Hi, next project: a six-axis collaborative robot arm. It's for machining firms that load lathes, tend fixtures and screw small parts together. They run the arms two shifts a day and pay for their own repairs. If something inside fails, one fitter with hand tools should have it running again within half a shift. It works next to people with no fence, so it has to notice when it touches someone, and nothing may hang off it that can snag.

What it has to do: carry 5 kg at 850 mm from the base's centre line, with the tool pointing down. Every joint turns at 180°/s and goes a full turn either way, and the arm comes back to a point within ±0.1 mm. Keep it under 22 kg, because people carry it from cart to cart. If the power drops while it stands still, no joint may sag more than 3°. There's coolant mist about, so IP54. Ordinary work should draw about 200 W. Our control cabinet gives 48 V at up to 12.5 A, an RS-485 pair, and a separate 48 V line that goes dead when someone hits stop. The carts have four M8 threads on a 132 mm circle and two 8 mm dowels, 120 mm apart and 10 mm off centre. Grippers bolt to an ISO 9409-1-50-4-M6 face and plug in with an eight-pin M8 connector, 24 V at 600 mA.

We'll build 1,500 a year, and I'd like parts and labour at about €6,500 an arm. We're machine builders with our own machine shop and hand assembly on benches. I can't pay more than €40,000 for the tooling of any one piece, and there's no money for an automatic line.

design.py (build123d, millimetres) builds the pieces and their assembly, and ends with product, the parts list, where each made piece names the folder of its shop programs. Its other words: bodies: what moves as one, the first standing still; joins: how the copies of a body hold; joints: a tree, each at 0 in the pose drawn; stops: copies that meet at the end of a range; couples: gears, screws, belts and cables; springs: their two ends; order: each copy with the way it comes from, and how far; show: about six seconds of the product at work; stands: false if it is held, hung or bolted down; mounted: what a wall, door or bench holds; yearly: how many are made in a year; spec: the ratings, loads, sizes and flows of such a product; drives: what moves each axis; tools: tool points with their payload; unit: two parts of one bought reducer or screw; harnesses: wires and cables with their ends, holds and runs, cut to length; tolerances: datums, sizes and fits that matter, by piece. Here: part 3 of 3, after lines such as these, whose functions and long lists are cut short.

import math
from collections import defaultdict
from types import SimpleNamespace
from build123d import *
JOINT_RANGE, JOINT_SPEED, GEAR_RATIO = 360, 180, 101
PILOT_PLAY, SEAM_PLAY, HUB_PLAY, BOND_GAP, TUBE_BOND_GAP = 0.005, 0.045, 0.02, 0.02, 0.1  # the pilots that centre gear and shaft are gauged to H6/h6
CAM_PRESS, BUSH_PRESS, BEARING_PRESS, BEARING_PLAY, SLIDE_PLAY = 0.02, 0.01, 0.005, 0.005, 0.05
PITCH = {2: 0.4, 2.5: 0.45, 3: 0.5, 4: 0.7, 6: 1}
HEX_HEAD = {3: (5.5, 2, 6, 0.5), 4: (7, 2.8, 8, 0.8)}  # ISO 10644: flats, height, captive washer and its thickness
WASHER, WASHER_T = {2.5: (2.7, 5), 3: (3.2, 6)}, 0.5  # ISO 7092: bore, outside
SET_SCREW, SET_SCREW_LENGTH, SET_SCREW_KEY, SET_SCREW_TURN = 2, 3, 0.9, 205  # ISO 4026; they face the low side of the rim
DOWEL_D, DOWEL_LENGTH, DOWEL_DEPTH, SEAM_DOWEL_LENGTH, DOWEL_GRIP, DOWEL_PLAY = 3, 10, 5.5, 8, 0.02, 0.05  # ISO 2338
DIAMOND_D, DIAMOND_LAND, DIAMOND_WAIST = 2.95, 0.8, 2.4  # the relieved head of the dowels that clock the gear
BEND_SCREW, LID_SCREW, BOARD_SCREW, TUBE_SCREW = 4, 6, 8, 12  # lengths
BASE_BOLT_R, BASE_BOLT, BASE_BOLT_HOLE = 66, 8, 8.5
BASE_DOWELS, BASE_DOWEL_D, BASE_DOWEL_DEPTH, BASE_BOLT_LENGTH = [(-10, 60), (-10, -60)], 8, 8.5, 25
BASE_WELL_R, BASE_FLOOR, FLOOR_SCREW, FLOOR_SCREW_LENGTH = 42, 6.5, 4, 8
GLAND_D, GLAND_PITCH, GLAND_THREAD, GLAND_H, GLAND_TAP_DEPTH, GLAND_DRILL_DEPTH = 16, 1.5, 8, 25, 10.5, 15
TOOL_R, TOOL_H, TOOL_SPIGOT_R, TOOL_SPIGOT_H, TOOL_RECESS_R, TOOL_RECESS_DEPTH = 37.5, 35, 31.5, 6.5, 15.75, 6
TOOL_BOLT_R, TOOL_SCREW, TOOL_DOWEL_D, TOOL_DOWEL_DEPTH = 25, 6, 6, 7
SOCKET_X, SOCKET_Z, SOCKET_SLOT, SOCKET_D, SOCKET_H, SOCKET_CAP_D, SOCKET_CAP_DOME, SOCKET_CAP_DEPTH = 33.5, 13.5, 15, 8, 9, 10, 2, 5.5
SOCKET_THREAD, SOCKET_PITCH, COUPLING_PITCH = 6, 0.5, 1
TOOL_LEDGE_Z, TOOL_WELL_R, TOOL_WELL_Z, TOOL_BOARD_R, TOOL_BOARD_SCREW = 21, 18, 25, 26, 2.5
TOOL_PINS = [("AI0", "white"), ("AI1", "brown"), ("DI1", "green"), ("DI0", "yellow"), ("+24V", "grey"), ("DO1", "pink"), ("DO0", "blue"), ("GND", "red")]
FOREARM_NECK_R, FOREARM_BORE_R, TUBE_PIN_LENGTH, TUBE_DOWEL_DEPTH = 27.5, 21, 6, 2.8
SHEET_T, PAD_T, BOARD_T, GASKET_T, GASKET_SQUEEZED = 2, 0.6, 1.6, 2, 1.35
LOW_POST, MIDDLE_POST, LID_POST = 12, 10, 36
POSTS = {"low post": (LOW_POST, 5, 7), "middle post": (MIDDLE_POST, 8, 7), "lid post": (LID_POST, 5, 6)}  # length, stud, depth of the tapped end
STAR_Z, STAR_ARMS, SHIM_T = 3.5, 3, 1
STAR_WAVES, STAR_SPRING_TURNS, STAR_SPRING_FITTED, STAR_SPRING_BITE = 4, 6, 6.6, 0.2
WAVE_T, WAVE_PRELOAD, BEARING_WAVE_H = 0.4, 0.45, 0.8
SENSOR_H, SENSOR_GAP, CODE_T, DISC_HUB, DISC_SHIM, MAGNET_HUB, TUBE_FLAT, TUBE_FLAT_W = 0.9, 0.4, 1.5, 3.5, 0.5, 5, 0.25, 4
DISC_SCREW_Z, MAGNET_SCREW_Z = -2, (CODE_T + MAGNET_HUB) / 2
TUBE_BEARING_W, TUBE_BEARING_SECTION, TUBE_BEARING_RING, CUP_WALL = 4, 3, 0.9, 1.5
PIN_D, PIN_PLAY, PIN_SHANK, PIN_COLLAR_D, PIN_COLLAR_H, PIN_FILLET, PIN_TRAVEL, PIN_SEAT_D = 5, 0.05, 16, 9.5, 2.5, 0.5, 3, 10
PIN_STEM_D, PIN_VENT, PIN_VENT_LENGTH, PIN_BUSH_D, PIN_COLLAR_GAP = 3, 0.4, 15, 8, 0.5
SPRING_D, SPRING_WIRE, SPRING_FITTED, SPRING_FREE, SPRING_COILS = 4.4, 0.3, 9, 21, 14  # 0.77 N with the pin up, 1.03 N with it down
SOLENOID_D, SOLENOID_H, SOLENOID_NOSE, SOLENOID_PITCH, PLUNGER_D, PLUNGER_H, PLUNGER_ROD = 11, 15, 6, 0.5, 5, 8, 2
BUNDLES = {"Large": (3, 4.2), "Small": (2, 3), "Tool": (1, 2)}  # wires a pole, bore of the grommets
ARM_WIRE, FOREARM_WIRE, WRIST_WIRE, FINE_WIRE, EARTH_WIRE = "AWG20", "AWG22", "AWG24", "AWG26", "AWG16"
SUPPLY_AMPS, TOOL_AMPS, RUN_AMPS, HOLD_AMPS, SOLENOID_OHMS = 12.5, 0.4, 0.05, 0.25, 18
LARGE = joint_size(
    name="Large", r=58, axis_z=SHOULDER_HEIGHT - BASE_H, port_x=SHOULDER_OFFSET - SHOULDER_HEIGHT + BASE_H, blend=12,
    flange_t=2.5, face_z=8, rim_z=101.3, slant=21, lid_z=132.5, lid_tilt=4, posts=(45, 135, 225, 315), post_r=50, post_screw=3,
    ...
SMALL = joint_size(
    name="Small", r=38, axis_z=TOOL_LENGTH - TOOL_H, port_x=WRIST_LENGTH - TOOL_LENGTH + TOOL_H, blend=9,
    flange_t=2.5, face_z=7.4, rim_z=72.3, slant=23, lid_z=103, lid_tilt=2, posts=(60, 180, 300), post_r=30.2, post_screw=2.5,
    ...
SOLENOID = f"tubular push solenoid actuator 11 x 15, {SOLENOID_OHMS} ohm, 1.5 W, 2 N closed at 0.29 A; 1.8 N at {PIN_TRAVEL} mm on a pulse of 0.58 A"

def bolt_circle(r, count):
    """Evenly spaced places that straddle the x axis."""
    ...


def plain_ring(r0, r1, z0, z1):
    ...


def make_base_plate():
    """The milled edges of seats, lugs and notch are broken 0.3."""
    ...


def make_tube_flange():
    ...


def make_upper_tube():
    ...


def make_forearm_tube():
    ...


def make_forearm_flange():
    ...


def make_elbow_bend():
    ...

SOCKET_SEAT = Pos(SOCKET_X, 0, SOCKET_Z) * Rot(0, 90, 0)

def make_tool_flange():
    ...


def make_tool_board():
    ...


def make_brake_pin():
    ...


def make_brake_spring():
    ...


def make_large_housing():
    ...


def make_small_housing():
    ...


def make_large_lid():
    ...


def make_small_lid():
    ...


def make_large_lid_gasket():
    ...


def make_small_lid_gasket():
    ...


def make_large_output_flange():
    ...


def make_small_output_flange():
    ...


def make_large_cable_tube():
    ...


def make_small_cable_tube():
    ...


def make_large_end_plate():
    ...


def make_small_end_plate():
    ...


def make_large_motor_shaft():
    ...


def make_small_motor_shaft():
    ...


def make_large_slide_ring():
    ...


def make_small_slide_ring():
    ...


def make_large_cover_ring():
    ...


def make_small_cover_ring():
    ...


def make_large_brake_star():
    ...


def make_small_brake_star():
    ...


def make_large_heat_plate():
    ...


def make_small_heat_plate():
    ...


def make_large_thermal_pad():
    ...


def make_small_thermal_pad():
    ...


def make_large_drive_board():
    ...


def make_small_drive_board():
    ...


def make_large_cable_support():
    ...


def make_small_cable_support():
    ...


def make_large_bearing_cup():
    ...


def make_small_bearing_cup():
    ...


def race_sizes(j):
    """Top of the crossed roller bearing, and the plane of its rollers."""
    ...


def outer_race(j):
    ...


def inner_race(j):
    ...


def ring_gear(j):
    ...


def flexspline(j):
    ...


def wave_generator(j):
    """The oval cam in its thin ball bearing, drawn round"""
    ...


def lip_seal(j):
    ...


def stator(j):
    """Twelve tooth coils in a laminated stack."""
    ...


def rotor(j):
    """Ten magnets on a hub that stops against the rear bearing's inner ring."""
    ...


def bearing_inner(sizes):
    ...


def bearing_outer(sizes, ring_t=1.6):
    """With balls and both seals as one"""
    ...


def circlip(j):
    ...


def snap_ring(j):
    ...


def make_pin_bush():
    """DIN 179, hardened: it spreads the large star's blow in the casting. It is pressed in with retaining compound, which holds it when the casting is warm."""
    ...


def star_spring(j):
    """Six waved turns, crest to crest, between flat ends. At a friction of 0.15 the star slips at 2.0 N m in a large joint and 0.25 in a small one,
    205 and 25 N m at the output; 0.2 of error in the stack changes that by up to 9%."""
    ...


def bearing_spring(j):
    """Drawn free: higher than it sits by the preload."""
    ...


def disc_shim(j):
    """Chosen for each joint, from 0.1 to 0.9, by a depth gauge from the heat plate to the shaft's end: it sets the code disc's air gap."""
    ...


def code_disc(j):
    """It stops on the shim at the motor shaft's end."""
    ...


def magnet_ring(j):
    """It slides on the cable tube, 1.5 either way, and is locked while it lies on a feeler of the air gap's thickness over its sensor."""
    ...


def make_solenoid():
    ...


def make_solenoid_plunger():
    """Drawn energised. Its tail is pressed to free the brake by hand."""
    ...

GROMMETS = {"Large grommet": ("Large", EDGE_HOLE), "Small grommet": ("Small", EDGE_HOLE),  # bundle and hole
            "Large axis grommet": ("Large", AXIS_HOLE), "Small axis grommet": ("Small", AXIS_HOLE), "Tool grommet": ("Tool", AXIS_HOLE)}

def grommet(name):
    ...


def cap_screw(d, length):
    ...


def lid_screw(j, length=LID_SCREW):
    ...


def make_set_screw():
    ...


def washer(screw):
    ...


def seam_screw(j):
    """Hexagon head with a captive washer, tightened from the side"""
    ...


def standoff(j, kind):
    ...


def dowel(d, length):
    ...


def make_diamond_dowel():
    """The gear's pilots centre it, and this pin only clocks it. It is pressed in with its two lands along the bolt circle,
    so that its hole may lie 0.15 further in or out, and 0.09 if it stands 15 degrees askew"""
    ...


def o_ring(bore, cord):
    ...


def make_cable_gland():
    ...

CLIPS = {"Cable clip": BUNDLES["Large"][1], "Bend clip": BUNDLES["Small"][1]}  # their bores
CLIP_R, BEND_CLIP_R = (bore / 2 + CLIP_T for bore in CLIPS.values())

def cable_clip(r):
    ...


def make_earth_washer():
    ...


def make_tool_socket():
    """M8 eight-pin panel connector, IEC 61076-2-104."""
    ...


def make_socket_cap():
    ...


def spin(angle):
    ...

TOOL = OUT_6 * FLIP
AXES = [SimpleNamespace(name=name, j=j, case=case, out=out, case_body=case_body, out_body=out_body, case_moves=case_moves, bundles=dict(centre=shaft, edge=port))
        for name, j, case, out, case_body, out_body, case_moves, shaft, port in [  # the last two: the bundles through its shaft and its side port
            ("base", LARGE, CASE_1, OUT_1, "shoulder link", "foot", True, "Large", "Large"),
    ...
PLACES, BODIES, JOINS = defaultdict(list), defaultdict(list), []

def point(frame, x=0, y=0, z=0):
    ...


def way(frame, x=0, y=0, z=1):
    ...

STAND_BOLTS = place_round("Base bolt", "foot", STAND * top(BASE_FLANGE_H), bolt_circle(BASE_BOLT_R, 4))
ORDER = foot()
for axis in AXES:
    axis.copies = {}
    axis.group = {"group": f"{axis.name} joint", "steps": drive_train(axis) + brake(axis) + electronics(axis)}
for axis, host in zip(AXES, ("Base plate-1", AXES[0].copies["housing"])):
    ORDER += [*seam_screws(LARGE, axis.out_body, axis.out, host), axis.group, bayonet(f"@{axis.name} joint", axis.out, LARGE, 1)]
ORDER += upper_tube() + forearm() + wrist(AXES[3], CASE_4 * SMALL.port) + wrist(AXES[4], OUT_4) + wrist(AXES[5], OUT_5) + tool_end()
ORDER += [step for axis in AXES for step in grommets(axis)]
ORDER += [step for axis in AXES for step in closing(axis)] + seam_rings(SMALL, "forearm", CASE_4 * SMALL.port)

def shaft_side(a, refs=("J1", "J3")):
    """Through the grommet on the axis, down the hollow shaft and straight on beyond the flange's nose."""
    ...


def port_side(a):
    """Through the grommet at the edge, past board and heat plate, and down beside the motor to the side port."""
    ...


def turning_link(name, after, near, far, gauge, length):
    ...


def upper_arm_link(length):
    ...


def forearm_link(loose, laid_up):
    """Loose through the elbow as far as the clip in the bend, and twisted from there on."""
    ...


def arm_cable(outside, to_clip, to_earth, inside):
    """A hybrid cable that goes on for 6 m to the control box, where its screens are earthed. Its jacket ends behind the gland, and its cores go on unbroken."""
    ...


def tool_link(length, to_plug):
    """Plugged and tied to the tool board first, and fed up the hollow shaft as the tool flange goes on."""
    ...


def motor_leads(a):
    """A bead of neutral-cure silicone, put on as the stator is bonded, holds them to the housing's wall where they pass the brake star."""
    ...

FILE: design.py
def solenoid_leads(a):
    side = a.pin * spin(a.j.coil_lead)
    coil = {"on": a.copies["solenoid"], "by": "lead", "at": point(side, SOLENOID_D / 2, 0, LOW_POST + SOLENOID_H), "out": way(side, 1, 0, 0), "row": way(side, 0, 1, 0)}
    return {"name": f"{a.name} solenoid leads", "after": f"@{a.name} board", "ends": {"coil": coil, "plug": {"board": a.copies["board"], "ref": "J6"}},
            "runs": [["coil", a.j.free["J6"], "plug"]],
            "wires": [["+12V", "coil.1", "plug.1", "AWG28 silicone red", HOLD_AMPS], ["COIL", "coil.2", "plug.2", "AWG28 silicone black", HOLD_AMPS]]}


def tool_leads(length):
    seat = TOOL * SOCKET_SEAT
    return {"name": "Tool socket leads", "after": "Tool socket-1", "runs": [["socket", length, "plug"]],
            "ends": {"socket": {"on": "Tool socket-1", "by": "lead", "at": point(seat, z=-SOCKET_THREAD), "out": way(seat, z=-1), "row": way(seat, 0, 1, 0), "pitch": 0.95},
                     "plug": {"board": "Tool board-1", "ref": "J2", "fitted_in_place": True}},
            "wires": [[net, f"socket.{pin}", f"plug.{pin}", f"AWG28 silicone {colour}", 0.6 if net in ("+24V", "GND") else 0.3]
                      for pin, (net, colour) in enumerate(TOOL_PINS, 1)]}


def harnesses():
    """One link from board to board. A whole turn falls on 142 mm along the axis of a large joint and 105 mm of a small one,
    and on the slack bow beyond: within what loose AWG20 and AWG24 bear. Free lengths in mm, currents in A."""
    base, shoulder, _, wrist_1, wrist_2, wrist_3 = AXES
    return [arm_cable(60, 58, 44, 218),
            turning_link("Shoulder link", "@base joint", port_side(base), shaft_side(shoulder), ARM_WIRE, 213),
            upper_arm_link(440), forearm_link(212, 378),
            turning_link("Wrist 1 link", "@wrist 1 joint", shaft_side(wrist_1), port_side(wrist_2), WRIST_WIRE, 148),
            turning_link("Wrist 2 link", "@wrist 2 joint", shaft_side(wrist_2), port_side(wrist_3), WRIST_WIRE, 148),
            tool_link(120, 10), tool_leads(32), *map(motor_leads, AXES), *map(solenoid_leads, AXES)]


def copies(name, piece):
    return [at * piece for at in PLACES[name]]


if __name__ == "__main__":
    assembly = Compound(children=[
        *copies("Base plate", make_base_plate()),  # Base plate
        *copies("Tube flange", make_tube_flange()),  # Tube flange
        *copies("Upper tube", make_upper_tube()),  # Upper tube
        *copies("Elbow bend", make_elbow_bend()),  # Elbow bend
        *copies("Forearm tube", make_forearm_tube()),  # Forearm tube
        *copies("Forearm flange", make_forearm_flange()),  # Forearm flange
        *copies("Tool flange", make_tool_flange()),  # Tool flange
        *copies("Tool board", make_tool_board()),  # Tool board
        *copies("Brake pin", make_brake_pin()),  # Brake pin
        *copies("Brake spring", make_brake_spring()),  # Brake spring
        *copies("Large housing", make_large_housing()),  # Large housing
        *copies("Large lid", make_large_lid()),  # Large lid
        *copies("Large lid gasket", make_large_lid_gasket()),  # Large lid gasket
        *copies("Large output flange", make_large_output_flange()),  # Large output flange
        *copies("Large cable tube", make_large_cable_tube()),  # Large cable tube
        *copies("Large end plate", make_large_end_plate()),  # Large end plate
        *copies("Large motor shaft", make_large_motor_shaft()),  # Large motor shaft
        *copies("Large slide ring", make_large_slide_ring()),  # Large slide ring
        *copies("Large cover ring", make_large_cover_ring()),  # Large cover ring
        *copies("Large brake star", make_large_brake_star()),  # Large brake star
        *copies("Large heat plate", make_large_heat_plate()),  # Large heat plate
        *copies("Large thermal pad", make_large_thermal_pad()),  # Large thermal pad
        *copies("Large drive board", make_large_drive_board()),  # Large drive board
        *copies("Large cable support", make_large_cable_support()),  # Large cable support
        *copies("Large bearing cup", make_large_bearing_cup()),  # Large bearing cup
        *copies("Small housing", make_small_housing()),  # Small housing
        *copies("Small lid", make_small_lid()),  # Small lid
        *copies("Small lid gasket", make_small_lid_gasket()),  # Small lid gasket
        *copies("Small output flange", make_small_output_flange()),  # Small output flange
        *copies("Small cable tube", make_small_cable_tube()),  # Small cable tube
        *copies("Small end plate", make_small_end_plate()),  # Small end plate
        *copies("Small motor shaft", make_small_motor_shaft()),  # Small motor shaft
        *copies("Small slide ring", make_small_slide_ring()),  # Small slide ring
        *copies("Small cover ring", make_small_cover_ring()),  # Small cover ring
        *copies("Small brake star", make_small_brake_star()),  # Small brake star
        *copies("Small heat plate", make_small_heat_plate()),  # Small heat plate
        *copies("Small thermal pad", make_small_thermal_pad()),  # Small thermal pad
        *copies("Small drive board", make_small_drive_board()),  # Small drive board
        *copies("Small cable support", make_small_cable_support()),  # Small cable support
        *copies("Small bearing cup", make_small_bearing_cup()),  # Small bearing cup
        *copies("Large outer race", outer_race(LARGE)),  # Large outer race
        *copies("Large inner race", inner_race(LARGE)),  # Large inner race
        *copies("Large ring gear", ring_gear(LARGE)),  # Large ring gear
        *copies("Large flexspline", flexspline(LARGE)),  # Large flexspline
        *copies("Large wave generator", wave_generator(LARGE)),  # Large wave generator
        *copies("Large lip seal", lip_seal(LARGE)),  # Large lip seal
        *copies("Large stator", stator(LARGE)),  # Large stator
        *copies("Large rotor", rotor(LARGE)),  # Large rotor
        *copies("Large circlip", circlip(LARGE)),  # Large circlip
        *copies("Large snap ring", snap_ring(LARGE)),  # Large snap ring
        *copies("Large tube bearing inner ring", bearing_inner(LARGE.tube_bearing)),  # Large tube bearing inner ring
        *copies("Large tube bearing outer ring", bearing_outer(LARGE.tube_bearing, TUBE_BEARING_RING)),  # Large tube bearing outer ring
        *copies("Large disc shim", disc_shim(LARGE)),  # Large disc shim
        *copies("Large seam dowel", dowel(LARGE.seam_dowel, SEAM_DOWEL_LENGTH)),  # Large seam dowel
        *copies("Large star spring", star_spring(LARGE)),  # Large star spring
        *copies("Large bearing spring", bearing_spring(LARGE)),  # Large bearing spring
        *copies("Large code disc", code_disc(LARGE)),  # Large code disc
        *copies("Large magnet ring", magnet_ring(LARGE)),  # Large magnet ring

        *copies("Large grommet", grommet("Large grommet")),  # Large grommet
        *copies("Large axis grommet", grommet("Large axis grommet")),  # Large axis grommet
        *copies("Large seam screw", seam_screw(LARGE)),  # Large seam screw
        *copies("Large bearing inner ring", bearing_inner(LARGE.bearing)),  # Large bearing inner ring
        *copies("Large bearing outer ring", bearing_outer(LARGE.bearing)),  # Large bearing outer ring
        *copies("Large O-ring", o_ring(*LARGE.o_ring)),  # Large O-ring
        *copies("Large brim O-ring", o_ring(*LARGE.brim_ring)),  # Large brim O-ring
        *copies("Large friction ring", o_ring(*LARGE.star_ring)),  # Large friction ring
        *copies("Large brake shim", plain_ring(LARGE.shaft_r + 0.05, LARGE.shim_r, 0, SHIM_T)),  # Large brake shim
        *copies("Large washer", washer(LARGE.post_screw)),  # Large washer
        *copies("Large gear screw", cap_screw(LARGE.screw, LARGE.gear_screw)),  # Large gear screw
        *copies("Large flange screw", cap_screw(LARGE.screw, LARGE.flange_screw)),  # Large flange screw
        *copies("Large lid screw", lid_screw(LARGE)),  # Large lid screw
        *copies("Large low post", standoff(LARGE, "low post")),  # Large low post
        *copies("Large middle post", standoff(LARGE, "middle post")),  # Large middle post
        *copies("Large lid post", standoff(LARGE, "lid post")),  # Large lid post
        *copies("Large board screw", cap_screw(LARGE.post_screw, BOARD_SCREW)),  # Large board screw
        *copies("Small outer race", outer_race(SMALL)),  # Small outer race
        *copies("Small inner race", inner_race(SMALL)),  # Small inner race
        *copies("Small ring gear", ring_gear(SMALL)),  # Small ring gear
        *copies("Small flexspline", flexspline(SMALL)),  # Small flexspline
        *copies("Small wave generator", wave_generator(SMALL)),  # Small wave generator
        *copies("Small lip seal", lip_seal(SMALL)),  # Small lip seal
        *copies("Small stator", stator(SMALL)),  # Small stator
        *copies("Small rotor", rotor(SMALL)),  # Small rotor
        *copies("Small circlip", circlip(SMALL)),  # Small circlip
        *copies("Small snap ring", snap_ring(SMALL)),  # Small snap ring
        *copies("Small tube bearing inner ring", bearing_inner(SMALL.tube_bearing)),  # Small tube bearing inner ring
        *copies("Small tube bearing outer ring", bearing_outer(SMALL.tube_bearing, TUBE_BEARING_RING)),  # Small tube bearing outer ring
        *copies("Small disc shim", disc_shim(SMALL)),  # Small disc shim
        *copies("Small seam dowel", dowel(SMALL.seam_dowel, SEAM_DOWEL_LENGTH)),  # Small seam dowel
        *copies("Small star spring", star_spring(SMALL)),  # Small star spring
        *copies("Small bearing spring", bearing_spring(SMALL)),  # Small bearing spring
        *copies("Small code disc", code_disc(SMALL)),  # Small code disc
        *copies("Small magnet ring", magnet_ring(SMALL)),  # Small magnet ring
        *copies("Small grommet", grommet("Small grommet")),  # Small grommet
        *copies("Small axis grommet", grommet("Small axis grommet")),  # Small axis grommet
        *copies("Small seam screw", seam_screw(SMALL)),  # Small seam screw
        *copies("Small bearing inner ring", bearing_inner(SMALL.bearing)),  # Small bearing inner ring
        *copies("Small bearing outer ring", bearing_outer(SMALL.bearing)),  # Small bearing outer ring
        *copies("Small O-ring", o_ring(*SMALL.o_ring)),  # Small O-ring
        *copies("Small brim O-ring", o_ring(*SMALL.brim_ring)),  # Small brim O-ring
        *copies("Small friction ring", o_ring(*SMALL.star_ring)),  # Small friction ring
        *copies("Small brake shim", plain_ring(SMALL.shaft_r + 0.05, SMALL.shim_r, 0, SHIM_T)),  # Small brake shim
        *copies("Small washer", washer(SMALL.post_screw)),  # Small washer
        *copies("Small gear screw", cap_screw(SMALL.screw, SMALL.gear_screw)),  # Small gear screw
        *copies("Small flange screw", cap_screw(SMALL.screw, SMALL.flange_screw)),  # Small flange screw
        *copies("Small lid screw", lid_screw(SMALL)),  # Small lid screw
        *copies("Small low post", standoff(SMALL, "low post")),  # Small low post
        *copies("Small middle post", standoff(SMALL, "middle post")),  # Small middle post
        *copies("Small lid post", standoff(SMALL, "lid post")),  # Small lid post
        *copies("Small board screw", cap_screw(SMALL.post_screw, BOARD_SCREW)),  # Small board screw
        *copies("Tool board screw", cap_screw(TOOL_BOARD_SCREW, LID_SCREW)),  # Tool board screw
        *copies("Tube screw", cap_screw(LARGE.screw, TUBE_SCREW)),  # Tube screw
        *copies("Bend screw", lid_screw(SMALL, BEND_SCREW)),  # Bend screw
        *copies("Set screw", make_set_screw()),  # Set screw
        *copies("Pin bush", make_pin_bush()),  # Pin bush
        *copies("Dowel", make_diamond_dowel()),  # Dowel
        *copies("Tube pin", dowel(DOWEL_D, TUBE_PIN_LENGTH)),  # Tube pin
        *copies("Solenoid", make_solenoid()),  # Solenoid
        *copies("Solenoid plunger", make_solenoid_plunger()),  # Solenoid plunger
        *copies("Cable gland", make_cable_gland()),  # Cable gland
        *copies("Tool socket", make_tool_socket()),  # Tool socket
        *copies("Socket cap", make_socket_cap()),  # Socket cap
        *copies("Tool grommet", grommet("Tool grommet")),  # Tool grommet
        *copies("Cable clip", cable_clip(CLIP_R)),  # Cable clip
        *copies("Bend clip", cable_clip(BEND_CLIP_R)),  # Bend clip
        *copies("Earth washer", make_earth_washer()),  # Earth washer
        *copies("Floor screw", cap_screw(FLOOR_SCREW, FLOOR_SCREW_LENGTH)),  # Floor screw
        *copies("Base bolt", cap_screw(BASE_BOLT, BASE_BOLT_LENGTH)),  # Base bolt
    ])


# ---------------------------------------------------------------- The product

BRIGHT, GREY, BLUE, BAR = "aluminium", "#737373 paint", "#8fbdd9 plastic", "aluminium 6061-T6"


def made(name, material, finish, **words):
    return {name: {"folder": name.lower().replace(" ", "_"), "material": material, "finish": finish, **words}}


def thread(male, d, z0, z1, at=(0, 0), pitch=None):
    return {"male": male, "d": d, "pitch": pitch or PITCH[d], "from": [*at, z0], "to": [*at, z1]}


def hub_thread(bore_r, z):
    return {"male": False, "d": SET_SCREW, "pitch": PITCH[SET_SCREW], "from": [bore_r + SET_SCREW_LENGTH, 0, z], "to": [bore_r, 0, z]}


def joint_pieces(j):
    """The pieces of one size of joint."""
    size, grams, shaft_d = j.name, j.grams, j.bearing[0]
    reducer = f"strain wave reducer HFUS-{j.gear}-100, hat flexspline, with crossed roller bearing"
    motor = f"frameless three-phase servo motor {2 * j.stator_r:g} mm, {j.motor}"
    code = f"absolute encoder magnet ring {2 * j.code_r:g} mm, nonius tracks of 32 and 31 pole pairs"
    tube_bearing = "thin-section ball bearing {}x{}x{}, shielded".format(*j.tube_bearing)
    race_threads = [thread(False, j.screw, j.ring_z, j.ring_z + 2 * j.screw + 0.5, at) for at in bolt_circle(j.ring_bolt_r, j.ring_bolts)]
    bought = {
        "outer race": dict(bought=reducer, finish="steel", grams=grams["outer"]),
        "inner race": dict(bought=reducer, finish="steel", grams=grams["inner"], threads=race_threads),
        "ring gear": dict(bought=reducer, finish="blackened steel", grams=grams["ring"]),
        "flexspline": dict(bought=reducer, finish="steel", grams=grams["flexspline"]),
        "wave generator": dict(bought=reducer, finish="steel", grams=grams["generator"]),
        "lip seal": dict(bought=reducer, finish="black rubber", material="rubber NBR", grams=grams["seal"]),
        "stator": dict(bought=motor, finish="copper", grams=grams["stator"]),
        "rotor": dict(bought=motor, finish="blackened steel", grams=grams["rotor"]),
        "bearing inner ring": dict(bought=f"BEARING {j.bearing_name}"),
        "bearing outer ring": dict(bought=f"BEARING {j.bearing_name}"),
        "O-ring": dict(bought=f"ORING {j.o_ring[0]}x{j.o_ring[1]}"),
        "brim O-ring": dict(bought=f"ORING {j.brim_ring[0]}x{j.brim_ring[1]}"),
        "friction ring": dict(bought=f"ORING {j.star_ring[0]}x{j.star_ring[1]}"),
        "washer": dict(bought=f"solder-on spacer washer M{j.post_screw} x {WASHER_T}, tinned brass", finish="nickel", material="brass"),
        "seam dowel": dict(bought=f"ISO2338 {j.seam_dowel}x{SEAM_DOWEL_LENGTH}"),
        "gear screw": dict(bought=f"ISO4762 M{j.screw}x{j.gear_screw}"),
        "flange screw": dict(bought=f"ISO4762 M{j.screw}x{j.flange_screw}"),
        "board screw": dict(bought=f"ISO4762 M{j.post_screw}x{BOARD_SCREW}"),
        "lid screw": dict(bought=f"pan head screw ISO 14583 M{j.post_screw}x{LID_SCREW}, A2", finish="stainless steel", material="stainless steel",
                          threads=[thread(True, j.post_screw, 0, -LID_SCREW)]),
        "seam screw": dict(bought=f"hexagon head screw with captive washer ISO 10644 M{j.screw}x{j.seam_screw}, 10.9", finish="zinc steel", material="steel",
                           threads=[thread(True, j.screw, 0, HEX_HEAD[j.screw][3] - j.seam_screw)]),
        "circlip": dict(bought=f"circlip DIN 471 {shaft_d}x{j.clip_t}", finish="blackened steel", material="spring steel", flexible=True),
        "brake shim": dict(bought=f"shim washer DIN 988 {shaft_d}x{2 * j.shim_r:g}x{SHIM_T}", finish="steel", material="steel"),
        "snap ring": dict(bought=f"snap ring for bores SB {j.bearing[1]}x{j.snap_t}", finish="blackened steel", material="spring steel", flexible=True),
        "tube bearing inner ring": dict(bought=tube_bearing, finish="steel", material="steel"),
        "tube bearing outer ring": dict(bought=tube_bearing, finish="steel", material="steel"),
        "disc shim": dict(bought=f"precision shim ring {j.shaft_bore:g}x{shaft_d}x{DISC_SHIM}, or as gauged, in steps of 0.1", finish="steel", material="steel"),
        "star spring": dict(bought=f"wave spring washer for a {shaft_d} mm shaft, {STAR_SPRING_TURNS} turns crest to crest, {j.spring_free} free, {j.spring_load} N at {STAR_SPRING_FITTED}",
                            finish="blackened steel", material="spring steel", flexible=True),
        "bearing spring": dict(bought=f"wave spring washer for a {j.bearing[1]} mm bore, 40 N at {BEARING_WAVE_H}", finish="blackened steel", material="spring steel", flexible=True),
        "code disc": dict(bought=f"{code}, with hub for {shaft_d} mm", finish="#33302e plastic", material="steel", threads=[hub_thread(j.shaft_r, DISC_SCREW_Z)]),
        "magnet ring": dict(bought=f"{code}, with hub for {2 * j.tube_r} mm", finish="#33302e plastic", material="steel", threads=[hub_thread(j.tube_r, MAGNET_SCREW_Z)])}
    for kind, (length, stud, depth) in POSTS.items():
        bought[kind] = dict(bought=f"hexagon spacer M{j.post_screw} x {length}, male and female", finish="brass", material="brass",
                            threads=[thread(True, j.post_screw, 0, -stud), thread(False, j.post_screw, length, length - depth)])
    return {
        **made(f"{size} housing", "aluminium A356", GREY), **made(f"{size} lid", "PP", BLUE),
        **made(f"{size} lid gasket", "foam", "black rubber"),  # closed-cell EPDM
        **made(f"{size} cover ring", "rubber EPDM", "black rubber"),
        **made(f"{size} slide ring", "PTFE", "white plastic", flexible=True),
        **made(f"{size} output flange", "aluminium 7075-T6", BRIGHT), **made(f"{size} end plate", BAR, BRIGHT),
        **made(f"{size} cable tube", "stainless steel 304", "stainless steel"), **made(f"{size} bearing cup", BAR, BRIGHT),
        **made(f"{size} motor shaft", "alloy steel 42CrMo4", "steel"), **made(f"{size} brake star", "spring steel", "blackened steel"),
        **made(f"{size} heat plate", "aluminium 5052-H32", BRIGHT), **made(f"{size} cable support", "aluminium 5052-H32", BRIGHT),
        **made(f"{size} thermal pad", "silicone", "#c9a3ad plastic"), **made(f"{size} drive board", "FR4", "green plastic"),
        **{f"{size} {piece}": words for piece, words in bought.items()}}


def joint_tolerances(j):
    """The pilots that set the motor shaft's two bearings in line with the gear, and the seats whose grip alone turns the wave generator (bored H7) and the cable tube."""
    def fit(r, z, size):
        return {"at": [0, 0, z], "d": round(2 * r, 3), "size": size}

    return {f"{j.name} housing": {"features": [fit(j.gear_r, j.gear_z, "H6")]},
            f"{j.name} end plate": {"features": [fit(j.gear_r - PILOT_PLAY, j.gear_z + 1, "h6")]},
            f"{j.name} output flange": {"features": [fit(j.ring_r + PILOT_PLAY, j.hub_z + 1, "H6"), fit(j.tube_r - j.tube_press, j.tube_z[0] + 1, "H6")]},
            f"{j.name} motor shaft": {"features": [fit(j.cam_seat_r + CAM_PRESS, j.hub_z + 1, "h5")]}}


def tool_face_tolerances():
    """Recess, spigot and dowel hole of ISO 9409-1-50-4-M6."""
    z = TOOL_H - TOOL_RECESS_DEPTH / 2
    return {"Tool flange": {"features": [{"at": [x, 0, z], "size": size} for x, size in ((TOOL_RECESS_R, "H7"), (TOOL_SPIGOT_R, "h8"), (TOOL_BOLT_R, "H7"))]}}


def axis_joints(a):
    """The axis itself, its motor's shaft and its brake pin."""
    on, moves = (a.out_body, a.case_body) if a.case_moves else (a.case_body, a.out_body)
    line = {"at": point(a.case, z=race_sizes(a.j)[1]), "axis": way(a.case)}
    # The solenoid holds its pin down only while it has current
    return [{"name": a.name, "type": "hinge", "on": on, "moves": moves, **line, "range": [-JOINT_RANGE, JOINT_RANGE]},
            {"name": f"{a.name} rotor", "type": "hinge", "on": a.case_body, "moves": f"{a.name} rotor", **line},
            {"name": f"{a.name} brake", "type": "slide", "on": a.case_body, "moves": f"{a.name} brake pin", "at": point(a.pin), "axis": way(a.pin),
             "range": [0, PIN_TRAVEL], "holds_by": [a.copies["solenoid"], a.copies["plunger"]]}]


def pose(seconds, *angles):
    return {"move": {a.name: angle for a, angle in zip(AXES, angles)}, "seconds": seconds}


product = {
    "name": "Six-axis collaborative robot arm, 5 kg, 850 mm",
    "yearly": 1500,
    "pieces": {
        **made("Base plate", BAR, BRIGHT), **made("Tube flange", BAR, BRIGHT), **made("Upper tube", BAR, BRIGHT),
        **made("Elbow bend", "aluminium A356", GREY), **made("Forearm tube", BAR, BRIGHT), **made("Forearm flange", "aluminium 7075-T6", BRIGHT),
        **made("Tool flange", BAR, BRIGHT), **made("Tool board", "FR4", "green plastic"),
        **made("Brake pin", "alloy steel 42CrMo4", "steel"), **made("Brake spring", "spring steel", "steel"),
        **joint_pieces(LARGE), **joint_pieces(SMALL),
        "Solenoid": {"bought": SOLENOID, "finish": "zinc steel", "grams": 9, "threads": [thread(True, SOLENOID_NOSE, 0, -SHEET_T, pitch=SOLENOID_PITCH)]},
        "Solenoid plunger": {"bought": SOLENOID, "finish": "steel", "grams": 2},
        "Tool board screw": {"bought": f"ISO4762 M{TOOL_BOARD_SCREW}x{LID_SCREW}"},
        "Tube screw": {"bought": f"ISO4762 M{LARGE.screw}x{TUBE_SCREW}", "finish": "zinc steel"},
        "Bend screw": {"bought": f"pan head screw ISO 14583 M{SMALL.post_screw}x{BEND_SCREW}, A2", "finish": "stainless steel", "material": "stainless steel",
                       "threads": [thread(True, SMALL.post_screw, 0, -BEND_SCREW)]},
        "Pin bush": {"bought": f"hardened guide bush DIN 179 A {PIN_D}x{PIN_BUSH_D}x{PIN_SHANK}", "finish": "steel", "material": "steel"},
        "Set screw": {"bought": f"ISO4026 M{SET_SCREW}x{SET_SCREW_LENGTH}"},
        "Dowel": {"bought": f"diamond locating pin {DOWEL_D}x{DOWEL_LENGTH}, head {DIAMOND_D}, hardened, shank ground to m6 as a dowel pin ISO 8734",
                  "finish": "steel", "material": "steel"},  # 0.012 to 0.028 tight in its reamed hole
        "Tube pin": {"bought": f"ISO2338 {DOWEL_D}x{TUBE_PIN_LENGTH}"},
        **{name: {"bought": f"split rubber grommet, hole {hole}, bore {BUNDLES[bundle][1]}", "finish": "black rubber", "material": "rubber"}
           for name, (bundle, hole) in GROMMETS.items()},
        "Base bolt": {"bought": f"ISO4762 M{BASE_BOLT}x{BASE_BOLT_LENGTH}", "finish": "zinc steel"},
        "Floor screw": {"bought": f"ISO4762 M{FLOOR_SCREW}x{FLOOR_SCREW_LENGTH}", "finish": "zinc steel"},
        "Earth washer": {"bought": f"toothed contact washer M{FLOOR_SCREW}", "finish": "zinc steel", "material": "steel"},
        **{name: {"bought": f"nylon P-clip for a {bore} mm bundle", "finish": "white plastic", "material": "PA6"} for name, bore in CLIPS.items()},
        "Cable gland": {"bought": f"GLAND M{GLAND_D}"},  # for cables of 4.5 to 10
        "Tool socket": {"bought": "M8 panel connector, 8 pins, 30 V 1.5 A, with leads and a seal under its hexagon", "finish": "nickel", "grams": 5,
                        "threads": [thread(True, SOCKET_D, 0, -SOCKET_THREAD, pitch=SOCKET_PITCH), thread(True, SOCKET_D, 3, SOCKET_H, pitch=COUPLING_PITCH)]},
        "Socket cap": {"bought": "screw cap for an M8 connector", "finish": "nickel", "material": "brass",
                       "threads": [thread(False, SOCKET_D, SOCKET_H - SOCKET_CAP_DEPTH, SOCKET_H, pitch=COUPLING_PITCH)]}},
    "tolerances": {**joint_tolerances(LARGE), **joint_tolerances(SMALL), **tool_face_tolerances()},
    "bodies": BODIES,
    "joins": JOINS,
    "joints": [joint for a in AXES for joint in axis_joints(a)],
    # The flexspline is held and the ring gear is the output: the motor turns 101 times for one turn, the same way.
    "couples": [{"follows": f"{a.name} rotor", "drive": a.name, "ratio": -GEAR_RATIO if a.case_moves else GEAR_RATIO,
                 "between": [a.copies["wave generator"], a.copies["flexspline" if a.case_moves else "ring gear"]], "unit": True} for a in AXES],
    # Rated and peak are within the gears' limits. At full speed a brake catches within half a turn of its motor, 1.8 degrees of the joint.
    "drives": [{"joint": a.name, "by": [a.copies["stator"], a.copies["rotor"]], "rated": a.j.rated, "peak": a.j.peak, "speed": JOINT_SPEED, "brake": True}
               for a in AXES],
    "stops": [{"joint": f"{a.name} brake", "at": at, "between": [a.copies[stopped], a.copies["solenoid"]]}
              for a in AXES for at, stopped in ((0, "plunger"), (PIN_TRAVEL, "pin"))],
    "springs": [{"copy": a.copies["spring"], "from": [a.case_body, point(a.pin, z=-PIN_SHANK - SPRING_FITTED)],
                 "to": [f"{a.name} brake pin", point(a.pin, z=-PIN_SHANK)]} for a in AXES],
    # 48 V, 12.5 A (600 W; twice that for a second): from the control box, by the arm cable and the links, to J1 and J2 of each drive board.
    #   The controller plans its moves within this. A 15 A breaker in the box guards the three AWG20 a pole (16 A). Where the wires get thinner
    #   they leave behind a time-lag fuse: 8 A at the elbow for two AWG22 (8 A), 6 A at wrists 1 and 2 for two AWG24 (6.1 A), 1 A at wrist 3 for the tool.
    #   Braking energy goes back by the same wires to the box's dump resistor, which lies on the arm's side of its contactor and holds 52 V:
    #   56 V at most in the arm. The suppressors stand off 58 V and clamp under 94 V, and all that lies on the rail bears this.
    # Run line, 48 V, 0.3 A, fused at 1 A: from the box's two-channel safety relay to pin 3 of J3 and J4. It alone feeds the 12 V step-down
    #   (0.6 A) of each drive board, for gate drivers and solenoid. The stop button slows the arm with its motors; half a second later the relay
    #   opens this line and the contactor. The bridges are then dead and the pins rise, whatever the processors do or the motors feed back.
    # 5 V, 0.2 A, and from it 3.3 V: a second step-down on each drive board, from the 48 V, for encoders, processor and bus.
    # 0, 12 or 24 V, 0.6 A: a step-down on the tool board, to the tool socket by its leads, with two outputs, two inputs and two analogue inputs.
    # Motors (large 11 A, 16 A peak, 36 V at full speed; small 2 A, 3.6 A peak, 32 V): three half bridges on the joint's board, J5, motor leads.
    # Brakes: a low-side switch with a shunt on the joint's board, J6, solenoid leads. The current is regulated: 0.55 A to pull in, one after the other,
    #   and 0.25 A to hold, 1.5 N against the spring's 1.03. With its coil at 120 C a solenoid still draws 0.47 A, and pulls 1.2 N against 0.77.
    # Encoders: two absolute 19-bit sensors on the joint's board, under the output's ring and over the motor's; they report over the RS-485 pair, J3 and J4.
    # Bus: an SM712 TVS array guards the pair where it enters and leaves each board.
    # Earth: a core of the arm cable, screwed to the base plate.
    "harnesses": harnesses(),
    "tools": [{"on": "Tool flange-1", "at": point(TOOL, z=TOOL_H), "payload_kg": 5}],
    "order": ORDER,
    "show": [pose(1.2, 80, -37, 23, -14, 20, -180), pose(0.8, 80, -59, 17, -42, 0, -180), pose(0.8, 60, -32, 33, 11, -45, -180),
             pose(1.2, -15, -65, 51, -14, 0, -180), pose(2, -15, -65, 47, -18, 0, 180), pose(1.2, 0, 0, 0, 0, 0, 0)],
    "stands": False,
    "mounted": ["Base plate-1", *STAND_BOLTS],
    "spec": {"grams": 18400, "volts": 48, "watts": 200, "ip": 54, "mates": [["Base plate-1", "PCD 132"], ["Tool flange-1", "PCD 50"]],
             "loads": [{"on": "Tool flange-1", "newtons": 50, "way": [0, 0, -1], "at": point(TOOL, z=TOOL_H)}]},
}
